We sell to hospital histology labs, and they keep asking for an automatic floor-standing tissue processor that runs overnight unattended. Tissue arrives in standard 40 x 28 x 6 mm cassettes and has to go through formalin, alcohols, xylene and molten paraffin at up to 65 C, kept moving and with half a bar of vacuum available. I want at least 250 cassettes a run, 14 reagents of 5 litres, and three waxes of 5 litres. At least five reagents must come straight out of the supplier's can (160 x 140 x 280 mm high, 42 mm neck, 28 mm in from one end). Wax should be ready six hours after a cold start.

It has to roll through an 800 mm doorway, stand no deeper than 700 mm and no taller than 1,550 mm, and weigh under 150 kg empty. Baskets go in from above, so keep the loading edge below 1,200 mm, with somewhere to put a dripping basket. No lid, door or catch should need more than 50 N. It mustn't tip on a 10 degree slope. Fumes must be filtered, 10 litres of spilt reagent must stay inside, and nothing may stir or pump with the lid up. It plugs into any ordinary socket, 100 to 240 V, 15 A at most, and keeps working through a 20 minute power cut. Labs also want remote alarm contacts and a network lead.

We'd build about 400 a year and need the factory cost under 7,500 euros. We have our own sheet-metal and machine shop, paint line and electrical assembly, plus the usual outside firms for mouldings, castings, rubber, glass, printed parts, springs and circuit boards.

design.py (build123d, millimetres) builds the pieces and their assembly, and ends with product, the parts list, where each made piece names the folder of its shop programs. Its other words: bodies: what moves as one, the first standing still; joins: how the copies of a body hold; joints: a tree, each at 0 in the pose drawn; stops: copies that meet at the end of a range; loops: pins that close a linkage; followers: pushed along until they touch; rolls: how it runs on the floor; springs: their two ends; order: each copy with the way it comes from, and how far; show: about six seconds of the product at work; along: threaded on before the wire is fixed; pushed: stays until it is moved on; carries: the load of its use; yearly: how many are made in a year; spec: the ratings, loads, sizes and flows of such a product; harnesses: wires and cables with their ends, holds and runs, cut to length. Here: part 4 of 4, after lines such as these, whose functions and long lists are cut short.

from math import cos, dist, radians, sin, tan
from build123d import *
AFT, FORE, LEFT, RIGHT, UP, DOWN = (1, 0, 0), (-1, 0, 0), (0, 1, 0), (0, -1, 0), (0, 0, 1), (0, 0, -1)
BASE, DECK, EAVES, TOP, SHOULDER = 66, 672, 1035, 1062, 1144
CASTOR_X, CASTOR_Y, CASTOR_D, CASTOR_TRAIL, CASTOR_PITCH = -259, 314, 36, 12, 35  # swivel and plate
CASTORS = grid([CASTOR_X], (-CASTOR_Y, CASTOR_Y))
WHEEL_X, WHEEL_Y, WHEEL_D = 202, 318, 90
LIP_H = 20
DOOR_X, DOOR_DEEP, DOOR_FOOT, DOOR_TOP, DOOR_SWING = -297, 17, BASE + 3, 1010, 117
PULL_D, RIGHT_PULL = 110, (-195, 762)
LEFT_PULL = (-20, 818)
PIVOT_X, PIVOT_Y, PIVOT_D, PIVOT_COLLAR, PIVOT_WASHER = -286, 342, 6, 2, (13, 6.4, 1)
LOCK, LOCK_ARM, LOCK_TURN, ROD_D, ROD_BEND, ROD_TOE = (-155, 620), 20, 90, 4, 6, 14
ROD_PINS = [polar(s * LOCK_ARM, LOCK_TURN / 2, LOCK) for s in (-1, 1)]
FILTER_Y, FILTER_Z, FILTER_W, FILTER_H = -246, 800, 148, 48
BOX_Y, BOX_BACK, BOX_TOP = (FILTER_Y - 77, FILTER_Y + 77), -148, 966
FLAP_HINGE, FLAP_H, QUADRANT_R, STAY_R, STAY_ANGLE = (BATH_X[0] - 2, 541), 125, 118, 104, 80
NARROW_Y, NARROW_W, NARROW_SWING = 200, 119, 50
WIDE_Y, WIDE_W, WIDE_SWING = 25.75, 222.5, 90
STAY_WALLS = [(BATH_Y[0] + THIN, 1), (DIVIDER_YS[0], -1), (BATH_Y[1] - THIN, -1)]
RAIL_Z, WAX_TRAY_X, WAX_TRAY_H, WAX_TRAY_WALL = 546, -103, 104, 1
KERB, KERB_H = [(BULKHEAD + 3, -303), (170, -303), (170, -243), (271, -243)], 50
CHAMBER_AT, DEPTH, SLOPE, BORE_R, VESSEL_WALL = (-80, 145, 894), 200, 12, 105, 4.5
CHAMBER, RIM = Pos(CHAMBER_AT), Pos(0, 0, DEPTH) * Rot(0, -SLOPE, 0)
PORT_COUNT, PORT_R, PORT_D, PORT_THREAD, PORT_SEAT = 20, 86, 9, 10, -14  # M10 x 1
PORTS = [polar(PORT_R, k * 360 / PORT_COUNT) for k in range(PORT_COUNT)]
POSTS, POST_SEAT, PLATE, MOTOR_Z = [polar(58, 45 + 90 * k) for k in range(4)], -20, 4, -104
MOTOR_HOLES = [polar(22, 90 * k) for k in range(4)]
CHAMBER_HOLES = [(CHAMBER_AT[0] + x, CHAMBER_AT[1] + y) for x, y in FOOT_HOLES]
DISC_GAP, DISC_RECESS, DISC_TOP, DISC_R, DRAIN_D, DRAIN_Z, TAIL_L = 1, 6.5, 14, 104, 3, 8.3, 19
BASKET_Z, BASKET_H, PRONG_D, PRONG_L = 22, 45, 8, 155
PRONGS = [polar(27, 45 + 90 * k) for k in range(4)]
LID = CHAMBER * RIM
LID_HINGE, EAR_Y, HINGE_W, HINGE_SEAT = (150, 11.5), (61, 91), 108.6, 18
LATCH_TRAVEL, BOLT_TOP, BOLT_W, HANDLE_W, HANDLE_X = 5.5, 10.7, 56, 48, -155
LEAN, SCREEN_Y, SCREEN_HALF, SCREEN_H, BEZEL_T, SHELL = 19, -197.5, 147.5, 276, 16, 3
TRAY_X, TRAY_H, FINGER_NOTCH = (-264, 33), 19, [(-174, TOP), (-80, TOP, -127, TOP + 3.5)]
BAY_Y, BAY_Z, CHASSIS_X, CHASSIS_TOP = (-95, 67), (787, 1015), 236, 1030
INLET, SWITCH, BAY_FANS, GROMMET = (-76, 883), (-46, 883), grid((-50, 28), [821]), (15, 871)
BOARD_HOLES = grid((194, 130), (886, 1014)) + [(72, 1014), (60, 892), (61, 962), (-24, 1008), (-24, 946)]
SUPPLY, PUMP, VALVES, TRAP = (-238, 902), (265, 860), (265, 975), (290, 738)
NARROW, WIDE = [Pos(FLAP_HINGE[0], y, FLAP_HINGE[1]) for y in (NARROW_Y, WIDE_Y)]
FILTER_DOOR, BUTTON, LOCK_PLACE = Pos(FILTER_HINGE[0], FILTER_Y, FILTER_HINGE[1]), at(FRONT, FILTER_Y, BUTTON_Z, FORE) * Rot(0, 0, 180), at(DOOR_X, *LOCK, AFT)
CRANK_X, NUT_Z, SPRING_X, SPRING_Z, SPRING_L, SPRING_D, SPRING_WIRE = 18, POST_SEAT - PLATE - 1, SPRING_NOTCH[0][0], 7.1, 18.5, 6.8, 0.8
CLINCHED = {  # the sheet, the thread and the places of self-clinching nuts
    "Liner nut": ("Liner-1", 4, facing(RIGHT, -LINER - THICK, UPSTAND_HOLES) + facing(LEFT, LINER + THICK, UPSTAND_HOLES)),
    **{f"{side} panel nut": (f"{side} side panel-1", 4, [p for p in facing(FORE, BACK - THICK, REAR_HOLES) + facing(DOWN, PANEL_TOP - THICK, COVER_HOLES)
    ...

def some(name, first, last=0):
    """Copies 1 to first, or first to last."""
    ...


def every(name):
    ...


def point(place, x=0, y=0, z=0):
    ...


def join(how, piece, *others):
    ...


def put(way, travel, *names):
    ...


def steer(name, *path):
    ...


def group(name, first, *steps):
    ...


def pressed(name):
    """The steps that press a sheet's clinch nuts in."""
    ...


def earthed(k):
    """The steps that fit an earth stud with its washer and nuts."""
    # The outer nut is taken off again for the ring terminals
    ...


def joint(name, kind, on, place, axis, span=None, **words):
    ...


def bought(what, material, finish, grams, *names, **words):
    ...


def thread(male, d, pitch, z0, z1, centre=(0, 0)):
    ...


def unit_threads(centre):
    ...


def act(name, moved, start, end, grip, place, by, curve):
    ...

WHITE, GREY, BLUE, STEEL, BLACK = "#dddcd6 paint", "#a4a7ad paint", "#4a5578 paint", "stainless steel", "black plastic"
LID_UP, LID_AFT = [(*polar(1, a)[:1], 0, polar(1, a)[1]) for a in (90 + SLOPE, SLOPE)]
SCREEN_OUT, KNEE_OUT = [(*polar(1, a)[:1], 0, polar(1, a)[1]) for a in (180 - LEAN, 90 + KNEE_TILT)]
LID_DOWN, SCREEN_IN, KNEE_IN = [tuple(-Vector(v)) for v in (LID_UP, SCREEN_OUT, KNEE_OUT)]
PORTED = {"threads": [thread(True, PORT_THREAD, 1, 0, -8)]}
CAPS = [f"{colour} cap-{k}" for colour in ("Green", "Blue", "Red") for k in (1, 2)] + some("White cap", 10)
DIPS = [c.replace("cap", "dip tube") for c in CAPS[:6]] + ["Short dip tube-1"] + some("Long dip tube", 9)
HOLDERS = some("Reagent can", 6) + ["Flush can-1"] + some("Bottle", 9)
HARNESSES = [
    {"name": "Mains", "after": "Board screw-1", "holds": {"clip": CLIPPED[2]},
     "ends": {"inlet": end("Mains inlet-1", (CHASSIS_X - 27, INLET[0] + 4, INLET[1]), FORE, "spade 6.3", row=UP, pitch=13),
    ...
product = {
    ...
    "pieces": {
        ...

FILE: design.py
        **bought("self-adhesive closed-cell foam tape 5 x 1.2", "foam", "black rubber", 0.4, "Door tape"),
        **bought("self-adhesive reed switch 28 x 14 x 7, normally open", "PA6", BLACK, 4, "Lid switch"),
        **bought("push-in rubber grommet for a 20 mm hole, bore 15, 2 mm panel", "rubber", "black rubber", 2, "Deck grommet", flexible=True),
        **bought("push-in rubber grommet for a 40 mm hole, bore 35, 1.5 mm panel", "rubber", "black rubber", 4, "Wall grommet", flexible=True),
        **bought("nylon wheel 90 x 27, bore 10, 120 kg", "PA6", BLACK, 150, "Wheel"),
        **bought("swivel castor 36, plate 46 x 46, 80 kg", "steel", "zinc steel", 40, "Castor plate"),
        **bought("swivel castor 36, plate 46 x 46, 80 kg", "steel", "zinc steel", 70, "Castor fork", "Castor wheel"),
        **bought("piano hinge 25 x 0.8, 160 long, steel", "mild steel", WHITE, 20, "Filter hinge fixed", "Filter hinge moving"),
        **bought("piano hinge 25 x 0.8, 108 long, stainless, undrilled", "stainless steel 304", STEEL, 14, "Narrow hinge fixed", "Narrow hinge moving"),
        **bought("piano hinge 25 x 0.8, 216 long, stainless, undrilled", "stainless steel 304", STEEL, 28, "Wide hinge fixed", "Wide hinge moving"),
        **bought("friction turn button, M4 stud", "steel", STEEL, 5, "Button stud", threads=[thread(True, 4, 0.7, 0, -5)]),
        **bought("friction turn button, M4 stud", "PA6", "white plastic", 2, "Turn button"),
        **bought("quarter-turn cam lock M19, 18 long", "zinc", "chrome", 25, "Lock body", threads=[thread(True, 19, 1, 0, 17.8)]),
        **bought("quarter-turn cam lock M19, 18 long", "zinc", "chrome", 12, "Lock plug", threads=[thread(False, 5, 0.8, 19.9, 10)]),
        **bought("panel nut M19 x 1", "steel", "zinc steel", 4, "Lock nut", threads=[thread(False, 19, 1, 0, 3)]),
        **bought("pot magnet 10 x 19, M4 stud, 20 N", "steel", "zinc steel", 18, "Door magnet", threads=[thread(True, 4, 0.7, 0, -6)]),
        **bought("potassium permanganate filter cartridge 120 x 148 x 48", "PP", "#6a4a7a plastic", 650, "Permanganate filter"),
        **bought("charcoal filter cartridge 120 x 148 x 48", "PP", BLACK, 450, "Charcoal filter"),
        **bought("filter cartridge 94 x 154 x 20, half potassium permanganate, half charcoal", "PP", "#6a4a7a plastic", 170, "Downdraft filter"),
        **bought("axial fan 60 x 60 x 25, 24 V 2 W, 38 m3/h", "PBT", BLACK, 64, "Bay fan"),
        **bought("brushless centrifugal fan 97 x 94 x 33, 24 V 12 W, 50 m3/h, 400 Pa", "PBT", BLACK, 180, "Fume fan", "Downdraft fan"),
        **bought("silicone heater mat 24 V 400 W in three equal zones, each with thermistor, thermostat and thermal fuse", "silicone", "#b5482a rubber", 250, "Wax heater"),
        **bought("silicone jacket heater 24 V 60 W, lagged with sponge, with thermostat and thermal fuse", "silicone", "#b5482a rubber", 350, "Wall heater"),
        **bought("mica ring heater 24 V 200 W with thermostat and thermal fuse", "mica", "#b9a98a plastic", 90, "Disc heater"),
        **bought("supplier's reagent can, 5 litres", "HDPE", "#efeee6 plastic", 200, "Reagent can", prop=True),
        **bought("low water can, 5 litres", "HDPE", "#efeee6 plastic", 220, "Flush can", prop=True),
        **bought("sprung carbon brush in holder M10 x 1, 10 A", "bakelite", BLACK, 8, "Brush", **PORTED),
        **bought("hose barb M10 x 1 for 6 mm bore, with sealing ring", "stainless steel 316", STEEL, 10, "Air barb", **PORTED),
        **bought("hose barb M10 x 1 for 9 mm bore, with sealing ring", "stainless steel 316", STEEL, 12, "Hose barb", **PORTED),
        **bought("infrared optical level sensor M10 x 1, glass tip, 5 V", "stainless steel 316", STEEL, 20, "Level sensor", **PORTED),
        **bought("NTC 10k temperature sensor M10 x 1", "stainless steel 316", STEEL, 15, "Thermistor", **PORTED),
        **bought("plain bearing bush 12 x 16 x 12", "sintered bronze", "bronze", 7, "Shaft bush"),
        **bought("plain bearing bush 40 x 44 x 16, dry-running polymer", "PEEK", BLACK, 6, "Hub bush"),
        **bought("shaft seal 12 x 22 x 7, FKM", "rubber FKM", "black rubber", 4, "Shaft seal"),
        **bought("lock nut KM8, M40 x 1.5", "steel", "blackened steel", 85, "Shaft nut", threads=[thread(False, 40, 1.5, 0, 9)]),
        **bought("slotted optical sensor 5 V", "PC", BLACK, 4, "Fork sensor"),
        **bought("stepper motor NEMA 23, 24 V 1.5 A, planetary gearbox 47:1, 25 N m", "steel", "black paint", 1700, "Motor",
                 threads=[thread(False, 5, 0.8, 0, -10, p) for p in MOTOR_HOLES]),
        **bought("stepper motor NEMA 23, 24 V 1.5 A, planetary gearbox 47:1, 25 N m", "steel", "steel", 40, "Motor shaft"),
        **bought("embedded torque hinge 10 x 52, knurled, 3 N m", "stainless steel 303", STEEL, 11, "Torque hinge sleeve", "Torque hinge shaft"),
        **bought("12 inch open-frame touch display with computer, 24 V 20 W", "glass", "#9aa3a6 plastic", 1400, "Display"),
        **bought("IEC appliance inlet C20, 16 A 250 V, screwed", "PA6", BLACK, 20, "Mains inlet"),
        **bought("rocker switch with circuit breaker, 2-pole, 10 A 250 V", "PA6", BLACK, 20, "Mains switch", "Rocker"),

        **bought("round rocker switch 20 mm, 24 V 20 A", "PA6", BLACK, 8, "Battery switch"),
        **bought("enclosed power supply 100-240 V to 24 V 1000 W, fused, 240 x 115 x 41", "aluminium", "aluminium", 1750, "Power supply", threads=unit_threads(SUPPLY)),
        **bought("diaphragm air pump 24 V 20 W, PTFE head, 12 l/min, -0.7 to 1 bar", "aluminium", "black paint", 800, "Air pump", threads=unit_threads(PUMP)),
        **bought("manifold of two 3/2 solenoid valves 24 V 4 W with pressure sensor and 0.4 bar relief", "PPS", BLACK, 400, "Air valves", threads=unit_threads(VALVES)),
        **bought("liquid trap 150 ml with float shut-off and self-regulating heating 24 V 8 W", "PPS", BLACK, 250, "Air trap", threads=unit_threads(TRAP)),
        **bought("D-sub 15 HD board socket", "steel", "zinc steel", 8, "Video socket"),
        **bought("D-sub 9 board plug", "steel", "zinc steel", 8, "Serial socket"),
        **bought("D-sub 9 board plug, raised", "steel", "zinc steel", 10, "Service socket"),
        **bought("upright board fuse holder with fuse 5 x 20 F5A", "PA6", BLACK, 5, "Fuse holder"),
        **bought("pluggable terminal block 5.08, 3-way, with board header", "PA6", "#f08a2c plastic", 8, "Alarm plug"),
        **bought("DC UPS 24 V 10 A: sealed lead-acid battery 5 Ah, 27.3 V step-up charger, change-over and fuse", "ABS", BLACK, 4000, "Battery"),
        **bought("split rubber grommet for a 16 mm hole, bore 7", "rubber", "black rubber", 2, "Grommet"),
        **bought("nylon P-clip 5 mm, 8 wide, M3", "PA6", BLACK, 1, "Cable clip"),
        **bought("nylon P-clip 6 mm, 8 wide, M3", "PA6", BLACK, 1, "Mains clip"),
        **bought("snap-on ferrite for 5 mm cable", "ferrite", "white plastic", 25, "Ferrite"),
        **bought("toothed lock washer DIN 6797 A 4.3", "spring steel", "zinc steel", 0.1, "Toothed washer"),
    },
    "bodies": {
        "frame": ["Plinth-1"],
        **{f"wheel {k + 1}": [name] for k, name in enumerate(some("Wheel", 2) + some("Castor wheel", 2))},
        **{f"swivel {k}": [f"Castor fork-{k}"] for k in (1, 2)},
        "left door": ["Left door-1", *some("Pivot bush", 2)],
        "right door": ["Right door-1", "Door panel-1", "Door frame-1", *some("Door stud", 4), *some("Door nut", 4), *some("Pivot bush", 3, 4), "Lock body-1", "Lock nut-1"],
        "lock": ["Lock plug-1", "Lock crank-1", "Lock screw-1"], "upper rod": ["Upper rod-1"], "lower rod": ["Lower rod-1"],
        "filter door": ["Filter door-1", "Filter hinge moving-1", "Door tape-1"], "button": ["Turn button-1"],
        "filter": ["Charcoal filter-1"],  # the other filters, the hood, the cans and their dip tubes also come out by hand
        "narrow flap": ["Narrow flap-1", "Narrow hinge moving-1"], "wide flap": ["Wide flap-1", "Wide hinge moving-1"], "wax tray": ["Wax tray-1", "Wax tray lid-1"],
        "valve": ["Valve disc-1", "Hollow shaft-1", "Face seal-1", "Rim O-ring-1", "Inner O-ring-1", "Port O-ring-1", "Disc heater-1", "Inner slip ring-1", "Outer slip ring-1",
                  *some("Shaft bush", 2), "Shaft seal-1", "Stop pin-1", *some("Shaft nut", 2), "Encoder disc-1"],
        "drive": ["Drive shaft-1", "Agitator-1", "Agitator screw-1", *some("Prong", 4), "Cross pin-1", "Dog pin-1", "Coupling-1", "Set screw-1", "Motor shaft-1", *some("Basket", 5)],
        "basket": ["Basket-6"],  # the other five lift off in the same way
        "basket lid": ["Basket lid-1"],
        "lid": ["Lid frame-1", "Lid glass-1", "Glass pad-1", "Lid gasket-1", "Lid magnet-1", "Retainer-1", *every("Retainer screw"), *some("Torque hinge sleeve", 2), "Latch spring-1"],
        "latch": ["Latch bolt-1", "Handle-1", *some("Handle insert", 2), *every("Handle screw")],
        "work tray": ["Work tray-1"], "rocker": ["Rocker-1"],
    },
    "joins": [
        # TIG seams and stitches; laps and hinge leaves are spot welded, bosses stud welded, the wax tray's lid heat sealed
        *join("weld", "Plinth-1", "Spill tray-1", "Bearer-1", "Kerb-1", *some("Upstand", 2), "Spill lip-1", *some("Wheel cheek", 4), *some("Pivot pin", 2)),
        *join("weld", "Spill lip-1", *some("Upstand", 2)),
        *join("weld", "Deck-1", "Liner-1", "Right side panel-1", "Left side panel-1", *some("Chute cheek", 2), "Filter box-1", "Isolator pocket-1", "Wax spout-1"),
        *join("weld", "Deck-1", *some("Deck rib", 2)), *join("weld", "Right side panel-1", "Cover rest-1"), *join("weld", "Left side panel-1", "Cover rest-2"),
        *join("weld", "Liner-1", "Right side panel-1", "Left side panel-1"), *join("weld", "Chute-1", *some("Chute cheek", 2)),
        *join("weld", "Filter box-1", "Filter shelf-1", "Filter box top-1"), *join("weld", "Filter door-1", "Filter hinge moving-1"),
        *join("weld", "Splash wall-1", "Deck-1", "Right side panel-1"), *join("weld", "Isolator sleeve-1", "Isolator pocket-1", "Filter box-1"),
        *join("weld", "Rear panel-1", *some("Bay wall", 2)), *join("weld", "Bay filler-1", *some("Bay wall", 2)), *join("weld", "Socket plate-1", "Socket channel-1"),
        *join("weld", "Left door-1", *some("Pivot bush", 2)), *join("weld", "Right door-1", "Pivot bush-3", "Door frame-1"), *join("weld", "Door panel-1", "Pivot bush-4"),
        *join("weld", "Wax trough-1", "Bath front-1", "Bath back-1", "Tall divider-1", "Low divider-1", "Tray rail-1", "Tray guide-1"),
        *join("weld", "Tall divider-1", "Tray rail-2", "Tray guide-2"),
        *join("weld", "Bath back-1", *some("Wax pipe", 3), "Tall divider-1", "Low divider-1"),
        *join("weld", "Bath front-1", "Narrow hinge fixed-1", "Wide hinge fixed-1", "Tall divider-1", "Low divider-1"),
        *join("weld", "Narrow flap-1", "Narrow hinge moving-1"), *join("weld", "Wide flap-1", "Wide hinge moving-1"),
        *join("weld", "Valve disc-1", "Hollow shaft-1"),  # in a jig that takes the port and the index slot
        *join("weld", "Agitator-1", *some("Prong", 4)), *join("weld", "Wax tray-1", "Wax tray lid-1"),
        *join("press", "Axle-1", *some("Wheel cheek", 2)), *join("press", "Axle-2", *some("Wheel cheek", 3, 4)),
        *join("press", "Pivot block-1", "Pivot dowel-1"), *join("press", "Blue strip-1", "Pivot dowel-2"),
        *join("press", "Door panel-1", *some("Door stud", 4)), *join("press", "Front panel-1", *some("Panel stud", 4)),
        *join("weld", "Bath front-1", *some("Front boss", 2)), *join("weld", "Wax trough-1", *some("Side boss", 2)),
        *[[nut, sheet, "press"] for name, (sheet, _, places) in CLINCHED.items() for nut in some(name, len(places))],
        *join("press", "Plinth-1", *some("Castor stud", 8)), *join("press", "Deck-1", "Earth stud-3"), *join("press", "Rear panel-1", "Earth stud-4"),
        *join("press", "Chassis-1", *some("Earth stud", 2), *some("Board standoff", len(BOARD_HOLES))),
        *join("press", "Hollow shaft-1", *some("Shaft bush", 2), "Shaft seal-1", "Stop pin-1"),
        *join("press", "Drive shaft-1", "Cross pin-1", "Dog pin-1"), *join("press", "Coupling-1", "Cross pin-1"), *join("press", "Vessel-1", "Hub bush-1"),
        *join("press", "Lid frame-1", *some("Torque hinge sleeve", 2)), *join("press", "Hinge block-1", *some("Torque hinge shaft", 2)),
        *[[tube, cap, "press"] for tube, cap in zip(DIPS, CAPS)],
        *join("glue", "Disc heater-1", "Valve disc-1", "Inner slip ring-1", "Outer slip ring-1"),  # its two tabs are also soldered to the rings
        *join("glue", "Wax trough-1", "Wax heater-1"), *join("glue", "Vessel-1", "Mouth seal-1", "Lid switch-1", "Wall heater-1"), *join("glue", "Filter door-1", "Door tape-1"),
        *join("glue", "Lid frame-1", "Lid magnet-1"), *join("glue", "Top cover-1", "Filter seal-1", *some("Hood magnet", 2)), *join("magnet", "Filter hood-1", *some("Hood magnet", 2)),
        *join("snap", "Deck-1", *some("Deck grommet", 17)), *join("snap", "Filter box-1", "Deck grommet-18"), *join("snap", "Splash wall-1", *some("Wall grommet", 6)),
        *join("snap", "Chassis-1", "Mains switch-1"), *join("snap", "Isolator pocket-1", "Battery switch-1"),
        *join("rests", "Plinth-1", "Shelf-1", *some("Bottle", 9)), *join("rests", "Shelf-1", *HOLDERS[:7]), *[[cap, can, "rests"] for cap, can in zip(CAPS, HOLDERS)],
        *join("rests", "Filter shelf-1", "Permanganate filter-1"), *join("rests", "Filter seal-1", "Downdraft filter-1"),
        *join("rests", "Agitator-1", *some("Basket", 2)), *[[f"Basket-{k + 2}", f"Basket-{k}", "rests"] for k in (1, 2, 3)],
        *join("press", "Handle-1", *some("Handle insert", 2)),  # melted in
        *join("solder", "Control board-1", "Video socket-1", "Serial socket-1", "Service socket-1", *some("Fuse holder", 2), *some("Alarm plug", 2)),
    ],
    "joints": [
        *[joint(f"wheel {k}", "hinge", "frame", (WHEEL_X, y, WHEEL_D / 2), LEFT) for k, y in enumerate((-WHEEL_Y, WHEEL_Y), 1)],
        *[joint(f"swivel {k}", "hinge", "frame", (*p, BASE - 8), UP) for k, p in enumerate(CASTORS, 1)],
        *[joint(f"wheel {k + 2}", "hinge", f"swivel {k}", (x - CASTOR_TRAIL, y, CASTOR_D / 2), LEFT) for k, (x, y) in enumerate(CASTORS, 1)],
        joint("left door", "hinge", "frame", (PIVOT_X, PIVOT_Y, DOOR_FOOT + 10), DOWN, [0, DOOR_SWING]),
        joint("right door", "hinge", "frame", (PIVOT_X, -PIVOT_Y, DOOR_FOOT + 10), UP, [0, DOOR_SWING]),
        joint("lock", "hinge", "right door", (PIVOT_X, *LOCK), FORE, [0, LOCK_TURN], holds_by=["Lock body-1", "Lock plug-1"]),
        joint("upper rod", "hinge", "lock", (DOOR_X + CRANK_X + 1, *ROD_PINS[0]), AFT),
        joint("lower rod", "hinge", "lock", (DOOR_X + CRANK_X + 1, *ROD_PINS[1]), AFT),
        joint("button", "hinge", "frame", point(BUTTON, z=4), FORE, after={"right door": 110}, holds_by=["Button stud-1", "Turn button-1"]),
        joint("filter door", "hinge", "frame", point(FILTER_DOOR), RIGHT, [0, 174], after={"right door": 110, "button": 180}, holds_by="hand"),
        joint("filter", "slide", "frame", (BOX_BACK - 63, FILTER_Y, FILTER_Z + FILTER_H), FORE, [0, 140], comes_out=True, lifts_off=True,
              after={"right door": 110, "button": 180, "filter door": 174}),
        joint("narrow flap", "hinge", "frame", point(NARROW), RIGHT, [0, NARROW_SWING], after={"left door": 110}, holds_by="hand"),
        joint("wide flap", "hinge", "frame", point(WIDE), RIGHT, [0, WIDE_SWING], after={"left door": 110}, holds_by="hand"),
        joint("wax tray", "slide", "frame", (WAX_TRAY_X, WIDE_Y, RAIL_Z), FORE, [0, 330], comes_out=True, lifts_off=True,
              after={"left door": 110, "wide flap": WIDE_SWING}),
        joint("valve", "hinge", "frame", CHAMBER_AT, UP),
        joint("drive", "hinge", "frame", point(CHAMBER, z=MOTOR_Z), UP),
        joint("lid", "hinge", "frame", point(LID, LID_HINGE[0], 0, LID_HINGE[1]), LEFT, [0, 90], after={"latch": LATCH_TRAVEL},
              holds_by=["Torque hinge shaft-1", "Torque hinge sleeve-1"]),
        joint("latch", "slide", "lid", point(LID, HANDLE_X, 0, SPRING_Z), LID_AFT, [0, LATCH_TRAVEL]),
        joint("basket lid", "slide", "drive", point(CHAMBER, *PRONGS[0], BASKET_Z + 3 * BASKET_H), UP, [0, 170], comes_out=True, holds_by="hand",
              after={"latch": LATCH_TRAVEL, "lid": 90}),
        joint("basket", "slide", "drive", point(CHAMBER, *PRONGS[2], BASKET_Z + 2 * BASKET_H), UP, [0, 160], comes_out=True, holds_by="hand",
              after={"latch": LATCH_TRAVEL, "lid": 90, "basket lid": 170}),
        joint("work tray", "slide", "frame", (sum(TRAY_X) / 2, SCREEN_Y, TOP), UP, [0, 30], loose=True),
        joint("rocker", "hinge", "frame", (CHASSIS_X, *SWITCH), LEFT, [0, 25], holds_by=["Mains switch-1", "Rocker-1"]),
    ],
    "stops": [{"joint": name, "at": value, "between": pair} for name, value, *pair in (
        ("left door", 0, "Left door-1", "Door magnet-1"), ("left door", DOOR_SWING, "Left door-1", "Left side panel-1"),
        ("right door", 0, "Door frame-1", "Door magnet-2"), ("right door", DOOR_SWING, "Right door-1", "Right side panel-1"),
        ("narrow flap", 0, "Narrow flap-1", "Stay bush-3"), ("narrow flap", NARROW_SWING, "Narrow flap-1", "Stay bush-3"),
        ("wide flap", 0, "Wide flap-1", "Stay bush-1"), ("wide flap", WIDE_SWING, "Wide flap-1", "Stay bush-1"),
        ("filter door", 174, "Filter door-1", "Leaf screw-1"),
        ("lid", 90, "Lid frame-1", "Hinge block-1"), ("latch", 0, "Handle-1", "Lid frame-1"), ("latch", LATCH_TRAVEL, "Handle-1", "Lid frame-1"))],
    "loops": [{"between": [rod, "right door"], "type": "slot", "at": [PIVOT_X, pin[0], z], "axis": AFT, "along": UP}
              for rod, pin, z in zip(("upper rod", "lower rod"), ROD_PINS, (DOOR_TOP - 1, DOOR_FOOT + 1))],
    "followers": [{"joint": "valve", "between": ["Stop pin-1", "Dog pin-1"], "pushed": True}],  # between pushes the seals' friction holds it
    "rolls": {"along": AFT, "wheels": [[f"wheel {k + 1}", name] for k, name in enumerate(some("Wheel", 2) + some("Castor wheel", 2))]},
    "springs": [{"copy": "Latch spring-1", "from": ["latch", point(LID, SPRING_X, 0, SPRING_Z)], "to": ["lid", point(LID, SPRING_X + SPRING_L, 0, SPRING_Z)]}],
    # Weldments are coated before anything is screwed or stuck to them; the screws and posts of the drive take thread locker
    "order": [
        group("plinth", "Plinth-1", put(UP, 20, *some("Castor stud", 8)), put(DOWN, 70, "Bearer-1"), put(DOWN, 70, "Spill tray-1"),
              put(DOWN, 70, *some("Wheel cheek", 4)), put(UP, 30, "Kerb-1", *some("Upstand", 2), *some("Pivot pin", 2)), put(UP, 30, "Spill lip-1"),
              put(DOWN, 100, *some("Wheel", 2)), put(RIGHT, 60, "Axle-1"), put(LEFT, 60, "Axle-2"),
              *[put(DOWN, 70, f"Castor plate-{k}", f"Castor fork-{k}", f"Castor wheel-{k}") for k in (1, 2)], put(DOWN, 70, *some("Castor nut", 8))),
        {"put": ["@plinth"]},
        group("chute", "Chute-1", put(RIGHT, 20, "Chute cheek-1"), put(LEFT, 20, "Chute cheek-2")),
        group("filter box", "Filter box-1", *pressed("Fan nut"), put(FORE, 130, "Filter shelf-1"), put(UP, 20, "Filter box top-1")),
        group("filter door", "Filter door-1", put(AFT, 20, "Filter hinge fixed-1", "Filter hinge moving-1"), put(AFT, 20, "Door tape-1")),
        group("liner", "Liner-1", *pressed("Liner nut")), group("splash wall", "Splash wall-1", *pressed("Wall nut")),
        *[group(side, f"{side} side panel-1", *pressed(f"{side} panel nut"), put(UP, 100, f"Cover rest-{k}")) for k, side in enumerate(("Right", "Left"), 1)],
        group("carcass", "Deck-1", *pressed("Deck nut"), *pressed("Leaf nut"), earthed(3)[0], put(UP, 400, *some("Deck rib", 2)),
              put(UP, 400, "@chute"), put(UP, 50, "Wax spout-1"), put(AFT, 40, "Isolator pocket-1"), put(AFT, 40, "Isolator sleeve-1"),
              put(AFT, 560, "@filter box"), put(UP, 400, "@splash wall"), put(DOWN, 30, "@liner"), put(RIGHT, 40, "@Right"), put(LEFT, 40, "@Left")),
        put(UP, 60, "@carcass"), *[steer(name, (0, 0, 15), (0, 20, 0), (90, 0, 0)) for name in ("Toothed washer-3", *some("Earth nut", 5, 6))],
        put(LEFT, 20, *some("Liner screw", 2)), put(RIGHT, 20, *some("Liner screw", 3, 4)),
        put(FORE, 20, *some("Wall grommet", 5)), put(LEFT, 20, "Wall grommet-6"),
        put(UP, 20, *some("Deck grommet", 17)), put(AFT, 30, "Deck grommet-18", "Air barb-2"), steer("Barb nut-1", (-30, 0, 0), (0, 0, 60), (-130, 0, 0)),
        put(FORE, 160, "Permanganate filter-1"), put(FORE, 160, "Charcoal filter-1"), put(FORE, 20, "@filter door"), put(FORE, 20, *every("Leaf screw")),
        put(FORE, 20, "Chute cover-1"), put(FORE, 20, *every("Chute screw"), *some("Door magnet", 2)), put(FORE, 20, "Button stud-1", "Turn button-1"),
        put(FORE, 50, "Battery switch-1"), put(AFT, 30, "Fume fan-1"), put(AFT, 40, *every("Fume fan screw")),
        group("left door", "Left door-1", put(AFT, 30, *some("Pivot bush", 2))),
        group("door panel", "Door panel-1", put(AFT, 30, "Pivot bush-4"), put(FORE, 20, *some("Door stud", 4))),
        group("right door", "Right door-1", put(AFT, 30, "Pivot bush-3", "Door frame-1"), put(FORE, 30, "@door panel"), put(AFT, 20, *some("Door nut", 4)),
              put(FORE, 30, "Lock body-1", "Lock plug-1"), put(AFT, 30, "Lock nut-1"),
              steer("Upper rod-1", (0, 0, -6), (30, 0, 0)), steer("Lower rod-1", (0, 0, 6), (30, 0, 0)),
              put(AFT, 30, "Lock crank-1"), put(AFT, 30, "Lock screw-1")),
        group("pivot block", "Pivot block-1", put(DOWN, 30, "Pivot dowel-1")), group("blue strip", "Blue strip-1", put(DOWN, 30, "Pivot dowel-2")),
        group("front panel", "Front panel-1", put(FORE, 40, *some("Panel stud", 4)), put(AFT, 40, *some("Panel spacer", 4))),
        steer("Shelf-1", (0, 0, LIP_H + 5), (-360, 0, 0)), put(UP, 30, *some("Pivot washer", 2)),
        group("valve", "Valve disc-1", put(DOWN, 20, "Hollow shaft-1"), put(UP, 30, "Shaft bush-1"), put(UP, 20, "Shaft seal-1"), put(DOWN, 20, "Shaft bush-2", "Stop pin-1"),
              put(DOWN, 70, "Disc heater-1", "Inner O-ring-1", "Rim O-ring-1", "Port O-ring-1"),
              put(DOWN, 70, "Inner slip ring-1", "Outer slip ring-1", "Thrust washer-1", "Face seal-1")),
        group("agitator", "Agitator-1", put(UP, 30, *some("Prong", 4))),
        group("shaft", "Drive shaft-1", put(AFT, 30, "Dog pin-1"), put(DOWN, 30, "Coupling-1"), put(LEFT, 30, "Cross pin-1")),
        group("motor", "Motor plate-1", put(DOWN, 40, "Motor-1", "Motor shaft-1"), put(UP, 40, *every("Motor screw"))),
        group("handle", "Handle-1", put(LID_DOWN, 10, *some("Handle insert", 2))),
        group("lid", "Lid frame-1", put(LID_DOWN, 20, "Glass pad-1", "Latch bolt-1", "Lid magnet-1"), put(LID_UP, 20, "@handle"), put(LID_DOWN, 30, *every("Handle screw")),
              put(LID_DOWN, 20, "Lid glass-1", "Latch spring-1"), put(LID_DOWN, 20, "Lid gasket-1"), put(LID_DOWN, 20, "Retainer-1"), put(LID_DOWN, 20, *every("Retainer screw"))),
        group("chamber", "Vessel-1", put(DOWN, 40, "Hub bush-1", *some("Brush", 2)), put(LID_DOWN, 30, "Lid switch-1"), put(DOWN, 200, "Wall heater-1"),
              put(UP, 300, "@valve"), put(DOWN, 50, "Cover plate-1"), put(DOWN, 50, "Thrust washer-2"),
              put(DOWN, 40, "Shaft nut-1"), put(DOWN, 40, "Encoder disc-1"), put(DOWN, 40, "Shaft nut-2"), put(RIGHT, 100, "Fork sensor-1"), put(DOWN, 40, *every("Fork screw")),
              put(DOWN, 100, "@shaft"), put(UP, 240, "@agitator"), steer("Agitator screw-1", (20, 0, 0), (0, 0, 220)),
              put(DOWN, 30, *some("Hose barb", PORT_COUNT)), put(DOWN, 90, *some("Upper post", 4)), put(DOWN, 40, "@motor"), put(AFT, 120, "Set screw-1"),
              put(DOWN, 130, *some("Leg post", 4)), put(DOWN, 20, "Foot plate-1"), put(DOWN, 20, *every("Leg screw")),
              put(AFT, 80, "Air barb-1", "Thermistor-1", *some("Level sensor", 4)), *[put(UP, 260, b) for b in (*some("Basket", 6), "Basket lid-1")],
              put(LID_UP, 30, "Hinge block-1", "Mouth seal-1"), put(LID_UP, 40, "@lid"), put(RIGHT, 120, "Torque hinge sleeve-1", "Torque hinge shaft-1"),
              put(LEFT, 120, "Torque hinge sleeve-2", "Torque hinge shaft-2"), put(LID_UP, 40, "Keeper-1"), put(LID_DOWN, 15, *every("Rim screw"))),
        group("wax tray", "Wax tray-1", put(UP, 20, "Wax tray lid-1")),
        group("bath back", "Bath back-1", put(FORE, 20, *some("Wax pipe", 3))), group("tall divider", "Tall divider-1", put(RIGHT, 20, "Tray rail-2")),
        group("narrow flap", "Narrow flap-1", put(FORE, 30, "Narrow hinge fixed-1", "Narrow hinge moving-1")),
        group("wide flap", "Wide flap-1", put(FORE, 30, "Wide hinge fixed-1", "Wide hinge moving-1")),
        group("bath", "Wax trough-1", put(UP, 310, "Low divider-1"), put(UP, 310, "@tall divider"), put(UP, 140, "Tray rail-1"), put(AFT, 30, "@bath back"),
              put(FORE, 20, "Bath front-1"), put(UP, 140, "@narrow flap"), put(UP, 180, "@wide flap"), put(UP, 40, *some("Tray guide", 2)),
              put(FORE, 20, *some("Front boss", 2)), put(RIGHT, 50, "Side boss-1", "Stay nut-1"), put(LEFT, 50, "Side boss-2", "Stay nut-3"),
              steer("Stay nut-2", (0, 20, 0), (0, 0, 60)),
              *[steer(f"Stay {what}-{k}", (0, 25 * s, 0), (0, 0, 60)) for what in ("bush", "screw") for k, (_, s) in enumerate(STAY_WALLS, 1)], put(UP, 140, "@wax tray"),
              put(DOWN, 150, "Wax heater-1"), put(DOWN, 180, "Jacket-1"), put(FORE, 20, *some("Jacket screw", 2)), put(RIGHT, 20, "Jacket screw-3"), put(LEFT, 20, "Jacket screw-4")),
        steer("@bath", (0, 0, -45), (-370, 0, 0)), put(DOWN, 15, *every("Bath screw")),
        *[step for can, cap, tube in zip(HOLDERS, CAPS, DIPS) for step in (group(tube, cap, put(UP, 540, tube)), group(can, can, put(UP, 540, "@" + tube)))],
        *[steer("@" + HOLDERS[k], (0, 0, LIP_H + 5), (-360, 0, 0)) for k in (1, 4, 5, 6, 0, 2, 3)],
        *[steer(door, (0, 0, 20), (-60, 0, 0)) for door in ("@left door", "@right door")],
        put(UP, 220, "@pivot block"), put(FORE, 40, "@front panel"), put(UP, 60, "@blue strip"), put(AFT, 20, *every("Strip screw"), *some("Nut", 4)),
        put(UP, 400, "@chamber"), *[steer(screw, (0, 0, 35), (0, -120 - y, 0), (0, 0, 450)) for screw, (_, y) in zip(every("Chamber screw"), CHAMBER_HOLES)],
        *[steer("@" + can, (0, 0, KERB_H + 5), (220, 0, 0)) for can in HOLDERS[7:]],
        group("socket plate", "Socket plate-1", put(FORE, 20, "Socket channel-1")),
        group("board", "Control board-1", put(AFT, 20, "Video socket-1", "Serial socket-1", "Service socket-1", *some("Fuse holder", 2), *some("Alarm plug", 2))),
        group("electronics", "Chassis-1", *pressed("Chassis nut"), *pressed("Roof nut"), put(AFT, 30, *some("Board standoff", len(BOARD_HOLES))), *earthed(1), *earthed(2),
              put(FORE, 20, "Mains clip-1"), put(FORE, 20, "Clip screw-3"), put(AFT, 40, "@socket plate"),
              put(AFT, 60, "Mains inlet-1", *some("Fan guard", 2)), put(AFT, 60, "Mains switch-1", "Rocker-1"),
              put(FORE, 30, *some("Bay fan", 2), "Power supply-1", "Air pump-1", "Air valves-1", "Air trap-1"),
              put(AFT, 40, *every("Fan screw"), *every("Unit screw"), *every("Bay screw")), put(FORE, 100, "@board"), put(FORE, 80, *every("Board screw")),
              put(AFT, 20, "Grommet-1")),
        steer("Battery-1", (0, 20, 20), (0, 0, 480)), put(UP, 500, *some("Deck screw", 5, 6)), put(AFT, 150, "@electronics"),
        *[steer(screw, (0, 0, 20), (50, 0, 0)) for screw in some("Deck screw", 4)], put(UP, 130, "Roof-1"), put(UP, 130, *every("Roof screw")),
        group("top", "Top cover-1", put(DOWN, 80, "Downdraft fan-1"), put(UP, 60, *every("Well screw"), "Filter seal-1", *some("Hood magnet", 2)),
              put(DOWN, 80, *some("Nut", 9, 10)), put(KNEE_OUT, 40, "Screen foot-1"),
              put(KNEE_IN, 40, *every("Foot screw")), put(UP, 30, "Screen back-1"), put(DOWN, 120, *every("Screen screw")), put(UP, 10, *some("Nut", 5, 8))),
        put(UP, 150, "@top"), put(UP, 20, *every("Cover screw")),
        put(SCREEN_OUT, 60, "Display-1"), put(SCREEN_OUT, 40, "Bezel-1"), put(SCREEN_IN, 70, *every("Bezel screw")),
        group("rear panel", "Rear panel-1", *pressed("Rear nut"), earthed(4)[0],
              put(FORE, 20, "Bay wall-1"), put(FORE, 50, "Bay wall-2"), put(FORE, 20, "Bay filler-1"), put(AFT, 20, "Duct blank-1"),
              put(AFT, 20, *every("Duct screw")), *earthed(4)[1:]),
        put(AFT, 60, "@rear panel"), put(AFT, 20, *every("Rear screw")), put(AFT, 60, *some("Cable clip", 2)), put(AFT, 60, *some("Clip screw", 2), "Ferrite-1"),
        put(UP, 50, "Downdraft filter-1", "Work tray-1"), put(UP, 120, "Filter hood-1"),
    ],
    "show": [{"move": {"latch": LATCH_TRAVEL}, "seconds": 0.3}, {"move": {"lid": 90, "left door": 110, "right door": 110}, "seconds": 1.5},
             {"move": {"narrow flap": NARROW_SWING, "wide flap": WIDE_SWING}, "seconds": 0.8}, {"move": {"lid": 0, "wax tray": 120}, "seconds": 1},
             {"move": {"latch": 0}, "seconds": 0.2}, *[{"move": {"drive": angle}, "seconds": 0.9} for angle in (100, -100, 250)]],
    "carries": [{"on": ["Shelf-1"], "newtons": 350}, {"on": ["Wax trough-1"], "newtons": 180}, {"on": ["Work tray-1"], "newtons": 30}],
    "harnesses": HARNESSES,
    "spec": {
        "size": [580, 710, 1370], "grams": 130000, "volts": 230, "watts": 920, "range_c": [5, 65], "bar": 0.35, "rpm": 10, "mates": [],
        "wetted": ["Vessel-1", "Valve disc-1", "Hollow shaft-1", "Drive shaft-1", "Agitator-1", "Prong-1", "Basket-1", "Basket lid-1", "Face seal-1",
                   "Rim O-ring-1", "Port O-ring-1", "Agitator screw-1", "Shaft seal-1", "Lid gasket-1", "Lid glass-1", "Hose barb-1", "Long dip tube-1", "Bottle-1", "Wax trough-1"],
        "meets": ["water", "ethanol", "formalin", "xylene", "paraffin wax"],
        "hot": {"Wax heater-1": 70, "Disc heater-1": 70, "Wall heater-1": 70},
        "flows": [{"of": "ethanol", "bar": 0.35, "bore": 6, "in": point(CHAMBER, *PORTS[0], PORT_SEAT - TAIL_L + 2), "out": point(CHAMBER, *PORTS[0], DISC_TOP + 3),
                   "open": {"valve": 0}, "shut": {"valve": 180 / PORT_COUNT}}],
        "loads": [{"in": "Vessel-1", "bar": 0.35}, {"joint": "drive", "newton_metres": 15}],
        "acts": [
            act("door", "left door", 0, 110, "Left door-1", (DOOR_X, LEFT_PULL[0] + 10, 759), ["Door magnet-1"], [[0, 20], [1, 3], [3, 1], [110, 1]]),
            act("wax flap open", "narrow flap", 0, NARROW_SWING, "Narrow flap-1", point(NARROW, -8, 0, FLAP_H), [], [[0, 1], [20, 0], [NARROW_SWING, -1]]),
            act("tray flap open", "wide flap", 0, WIDE_SWING, "Wide flap-1", point(WIDE, -8, 0, FLAP_H), [], [[0, 1], [20, 0], [WIDE_SWING, -2.5]]),
            act("wax tray out", "wax tray", 0, 330, "Wax tray-1", (WAX_TRAY_X - 145, WIDE_Y, RAIL_Z + WAX_TRAY_H), [["Wax tray-1", "Tray rail-1"]], [[0, 0.6], [330, 0.5]]),
            act("lid latch", "latch", 0, LATCH_TRAVEL, "Handle-1", point(LID, -163, 0, 24), ["Latch spring-1", ["Latch bolt-1", "Keeper-1"]], [[0, 8], [LATCH_TRAVEL, 16]]),
            act("lid open", "lid", 0, 90, "Handle-1", point(LID, -130, 0, 33), [["Torque hinge shaft-1", "Torque hinge sleeve-1"]], [[0, 37], [45, 30], [90, 18]]),
            act("lift", "basket", 0, 160, "Basket-6", point(CHAMBER, 0, -52, BASKET_Z + 3 * BASKET_H - 10), [], [[0, 1.4], [160, 1.4]]),
            act("lift", "work tray", 0, 30, "Work tray-1", (FINGER_NOTCH[1][2], SCREEN_Y - SCREEN_HALF, TOP + 6), [], [[0, 2.8], [30, 2.8]]),
            act("door", "right door", 0, 110, "Right door-1", (DOOR_X, RIGHT_PULL[0] - 10, 703), ["Door magnet-2"], [[0, 20], [1, 3], [3, 1], [110, 1]]),
            act("turn button", "button", 0, 180, "Turn button-1", point(BUTTON, 0, -12, 6), ["bought friction washer"], [[0, 40], [180, 40]]),
            act("filter door open", "filter door", 0, 174, "Filter door-1", point(FILTER_DOOR, 0, 40, 154), [], [[0, 0.5], [90, -1.5], [174, 0]]),
            act("filter out", "filter", 0, 140, "Charcoal filter-1", (BOX_BACK - 120, FILTER_Y, FILTER_Z + 2 * FILTER_H),
                [["Charcoal filter-1", "Permanganate filter-1"]], [[0, 2], [140, 1.5]]),
        ],
    },
}
